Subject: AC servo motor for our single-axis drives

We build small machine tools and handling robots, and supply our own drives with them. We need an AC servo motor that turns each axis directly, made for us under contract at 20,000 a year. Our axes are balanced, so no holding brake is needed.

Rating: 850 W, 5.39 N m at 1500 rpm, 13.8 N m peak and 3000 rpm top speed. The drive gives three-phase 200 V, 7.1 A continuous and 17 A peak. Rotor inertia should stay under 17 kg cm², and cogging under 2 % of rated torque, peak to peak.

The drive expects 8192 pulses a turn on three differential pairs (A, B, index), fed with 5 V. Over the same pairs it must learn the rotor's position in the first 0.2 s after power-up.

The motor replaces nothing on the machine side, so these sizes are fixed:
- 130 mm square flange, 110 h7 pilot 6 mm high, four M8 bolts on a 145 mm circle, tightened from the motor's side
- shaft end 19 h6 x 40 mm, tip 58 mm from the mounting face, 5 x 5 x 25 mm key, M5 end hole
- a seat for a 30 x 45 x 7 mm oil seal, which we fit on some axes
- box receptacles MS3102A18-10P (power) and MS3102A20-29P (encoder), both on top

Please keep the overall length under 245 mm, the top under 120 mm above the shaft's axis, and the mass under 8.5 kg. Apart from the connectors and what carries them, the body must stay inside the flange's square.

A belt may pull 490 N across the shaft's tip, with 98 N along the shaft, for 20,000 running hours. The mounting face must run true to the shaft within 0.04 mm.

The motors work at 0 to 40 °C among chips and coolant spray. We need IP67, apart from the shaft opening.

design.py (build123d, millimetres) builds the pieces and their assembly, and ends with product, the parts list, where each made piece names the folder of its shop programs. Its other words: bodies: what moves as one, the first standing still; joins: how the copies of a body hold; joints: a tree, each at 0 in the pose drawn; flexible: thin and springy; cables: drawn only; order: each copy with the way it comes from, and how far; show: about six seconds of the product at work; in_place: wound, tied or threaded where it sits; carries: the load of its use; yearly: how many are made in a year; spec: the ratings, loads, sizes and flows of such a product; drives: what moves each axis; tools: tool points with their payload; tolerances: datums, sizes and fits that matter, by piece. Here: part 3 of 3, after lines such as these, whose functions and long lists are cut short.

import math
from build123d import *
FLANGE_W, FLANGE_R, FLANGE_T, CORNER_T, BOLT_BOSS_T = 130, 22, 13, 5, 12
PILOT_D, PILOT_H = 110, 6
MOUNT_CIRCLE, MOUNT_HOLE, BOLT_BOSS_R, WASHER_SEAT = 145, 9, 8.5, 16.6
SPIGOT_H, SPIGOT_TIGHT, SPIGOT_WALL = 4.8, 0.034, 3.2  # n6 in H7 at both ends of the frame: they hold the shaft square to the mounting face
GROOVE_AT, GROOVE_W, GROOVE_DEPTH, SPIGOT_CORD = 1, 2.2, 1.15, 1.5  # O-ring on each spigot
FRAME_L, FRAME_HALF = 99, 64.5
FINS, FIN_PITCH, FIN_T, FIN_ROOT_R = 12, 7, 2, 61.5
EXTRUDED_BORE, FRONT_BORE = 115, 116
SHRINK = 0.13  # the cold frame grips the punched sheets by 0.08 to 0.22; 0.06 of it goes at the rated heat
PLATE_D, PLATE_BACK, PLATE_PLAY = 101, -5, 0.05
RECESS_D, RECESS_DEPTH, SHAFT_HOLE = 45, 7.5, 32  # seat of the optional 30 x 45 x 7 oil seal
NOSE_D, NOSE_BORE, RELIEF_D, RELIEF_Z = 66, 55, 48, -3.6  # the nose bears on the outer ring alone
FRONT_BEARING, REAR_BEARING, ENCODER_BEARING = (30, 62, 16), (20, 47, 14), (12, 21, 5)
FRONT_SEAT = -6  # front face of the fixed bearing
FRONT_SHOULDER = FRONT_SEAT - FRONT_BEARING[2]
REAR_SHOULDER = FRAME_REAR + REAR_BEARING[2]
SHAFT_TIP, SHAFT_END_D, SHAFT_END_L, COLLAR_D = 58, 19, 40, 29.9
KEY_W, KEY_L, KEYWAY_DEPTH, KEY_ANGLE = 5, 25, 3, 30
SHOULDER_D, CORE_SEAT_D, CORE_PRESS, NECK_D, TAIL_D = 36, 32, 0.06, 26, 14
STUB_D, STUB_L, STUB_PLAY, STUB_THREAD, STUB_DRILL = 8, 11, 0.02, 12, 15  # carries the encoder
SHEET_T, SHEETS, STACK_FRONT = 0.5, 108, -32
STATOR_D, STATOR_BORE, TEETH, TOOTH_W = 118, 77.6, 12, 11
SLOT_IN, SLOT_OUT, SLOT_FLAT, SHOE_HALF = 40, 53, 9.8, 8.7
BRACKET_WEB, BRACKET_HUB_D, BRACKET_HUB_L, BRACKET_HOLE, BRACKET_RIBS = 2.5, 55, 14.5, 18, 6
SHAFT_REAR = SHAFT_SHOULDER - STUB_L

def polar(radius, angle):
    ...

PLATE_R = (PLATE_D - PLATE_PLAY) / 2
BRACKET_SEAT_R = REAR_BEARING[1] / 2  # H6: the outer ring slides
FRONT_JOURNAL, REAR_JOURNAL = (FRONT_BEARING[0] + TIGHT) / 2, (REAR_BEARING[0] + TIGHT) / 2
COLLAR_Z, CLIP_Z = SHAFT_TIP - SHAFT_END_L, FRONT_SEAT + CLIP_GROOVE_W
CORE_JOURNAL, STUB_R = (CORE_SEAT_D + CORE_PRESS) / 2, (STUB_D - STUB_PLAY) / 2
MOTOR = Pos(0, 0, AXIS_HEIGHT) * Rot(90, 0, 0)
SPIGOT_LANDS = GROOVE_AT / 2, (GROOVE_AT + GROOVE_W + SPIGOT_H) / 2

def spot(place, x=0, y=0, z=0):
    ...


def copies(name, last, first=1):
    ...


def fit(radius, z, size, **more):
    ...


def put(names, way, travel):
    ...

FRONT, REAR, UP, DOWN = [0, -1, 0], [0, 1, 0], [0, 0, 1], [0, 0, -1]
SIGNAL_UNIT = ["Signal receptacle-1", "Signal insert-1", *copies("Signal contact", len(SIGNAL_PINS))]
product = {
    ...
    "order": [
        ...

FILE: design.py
        put("@encoder", REAR, 25), put("Centre screw, thread lock-1", REAR, 35), put(copies("Wing screw", 2), REAR, 40),  # the dog sets the encoder to the poles within 2 degrees, and the wings trim the rest
        {"group": "cover", "steps": [{"put": ["Encoder cover-1"]}, put("Signal gasket-1", UP, 10), put(SIGNAL_UNIT, UP, 15), put(copies("Receptacle screw", 8, 5), UP, 30)]},
        put("Cover gasket-1", REAR, 45), put("Harness plug-1", UP, 8), put("@cover", REAR, 45), put(copies("Cover screw", 4), REAR, 50),
        put("Key-1", spot(Rot(90, 0, 0), *polar(1, KEY_ANGLE + 90)), 10), put("Rating plate-1", UP, 10),
    ],
    "show": [{"move": {"shaft": 90}, "seconds": 0.7}, {"move": {"shaft": 180}, "seconds": 0.7}, {"move": {"shaft": -180}, "seconds": 1.4},
             {"move": {"shaft": 1080}, "seconds": 2.4, "steady": True}, {"move": {"shaft": 1440}, "seconds": 1.2}],

    "tolerances": {
        "Flange": {"general": "ISO 2768-mK", "datums": [[FLANGE_W / 2 - 4, 0, 0], [PILOT_D / 2, 0, PILOT_H / 2]],
                   "features": [fit(PILOT_D / 2, PILOT_H / 2, "h7"), fit(PLATE_D / 2, PLATE_BACK / 2, "H7", position=0.04), fit(FRONT_BEARING[1] / 2, FRONT_SEAT - 8, "H6", position=0.03, ra=1.6),
                                *[fit((FRONT_BORE + SPIGOT_TIGHT) / 2, -FLANGE_T - land, "js6", position=0.03) for land in SPIGOT_LANDS]]},
        "Bearing plate": {"general": "ISO 2768-mK", "datums": [[NOSE_BORE / 2 + 2, 0, FRONT_SEAT], [PLATE_R, 0, PLATE_BACK / 2]], "features": [fit(PLATE_R, PLATE_BACK / 2, "h7"), fit(RECESS_D / 2, PILOT_H - RECESS_DEPTH / 2, "H8")]},
        "Frame": {"general": "ISO 2768-mK", "datums": [[FIN_ROOT_R - 1, 0, 0], [STATOR_D / 2, 0, SPIGOT_H]],
                  "features": [fit(STATOR_D / 2, SPIGOT_H, "H7"), fit((STATOR_D - SHRINK) / 2, FRAME_L / 2, [-0.035, 0], position=0.03), fit(FRONT_BORE / 2, FRAME_L - SPIGOT_H, "H7", position=0.03)]},
        "Rear bracket": {"general": "ISO 2768-mK", "datums": [[FIN_ROOT_R, 0, 0], [(STATOR_D + SPIGOT_TIGHT) / 2, 0, -GROOVE_AT / 2]],
                         "features": [*[fit((STATOR_D + SPIGOT_TIGHT) / 2, -land, "js6") for land in SPIGOT_LANDS], fit(BRACKET_SEAT_R, -BRACKET_HUB_L / 2, "H6", position=0.02, ra=1.6)]},
        "Stator lamination": {"datums": [[SLOT_OUT, 0, 0], [STATOR_D / 2, 0, SHEET_T / 2]], "features": [fit(STATOR_D / 2, SHEET_T / 2, [-0.05, 0.055])]},
        "Shaft": {"general": "ISO 2768-fH", "datums": [[SHOULDER_D / 2 - 1, 0, FRONT_SHOULDER], [FRONT_JOURNAL, 0, FRONT_SEAT - 8]],
                  "features": [fit(SHAFT_END_D / 2, COLLAR_Z + 8, "h6", position=0.02, ra=0.8), fit(FRONT_JOURNAL, FRONT_SEAT - 8, "h5", ra=0.8),
                               fit(COLLAR_D / 2, PILOT_H - RECESS_DEPTH / 2, [-0.03, 0.03], ra=0.8),  # under the optional seal's lip
                               fit(REAR_JOURNAL, REAR_SHOULDER - 7, "h5", position=0.01, ra=0.8), fit(STUB_R, SHAFT_REAR + STUB_L / 2, "h6", position=0.01, ra=0.8)]},
    },
    "carries": [{"on": ["Shaft-1"], "newtons": 490}],
    "spec": {"size": [130, 219, 174], "grams": 7600, "volts": 200, "watts": 850, "rpm": 3000, "celsius": [0, 40],
             "mates": [["Flange-1", f"PCD {MOUNT_CIRCLE}"]],
             "loads": [{"on": "Shaft-1", "newtons": 490, "way": DOWN, "at": spot(MOTOR, z=SHAFT_TIP)}, {"on": "Shaft-1", "newtons": 98, "way": REAR, "at": spot(MOTOR, z=SHAFT_TIP)},
                       {"joint": "shaft", "newton_metres": 13.8}]},
}
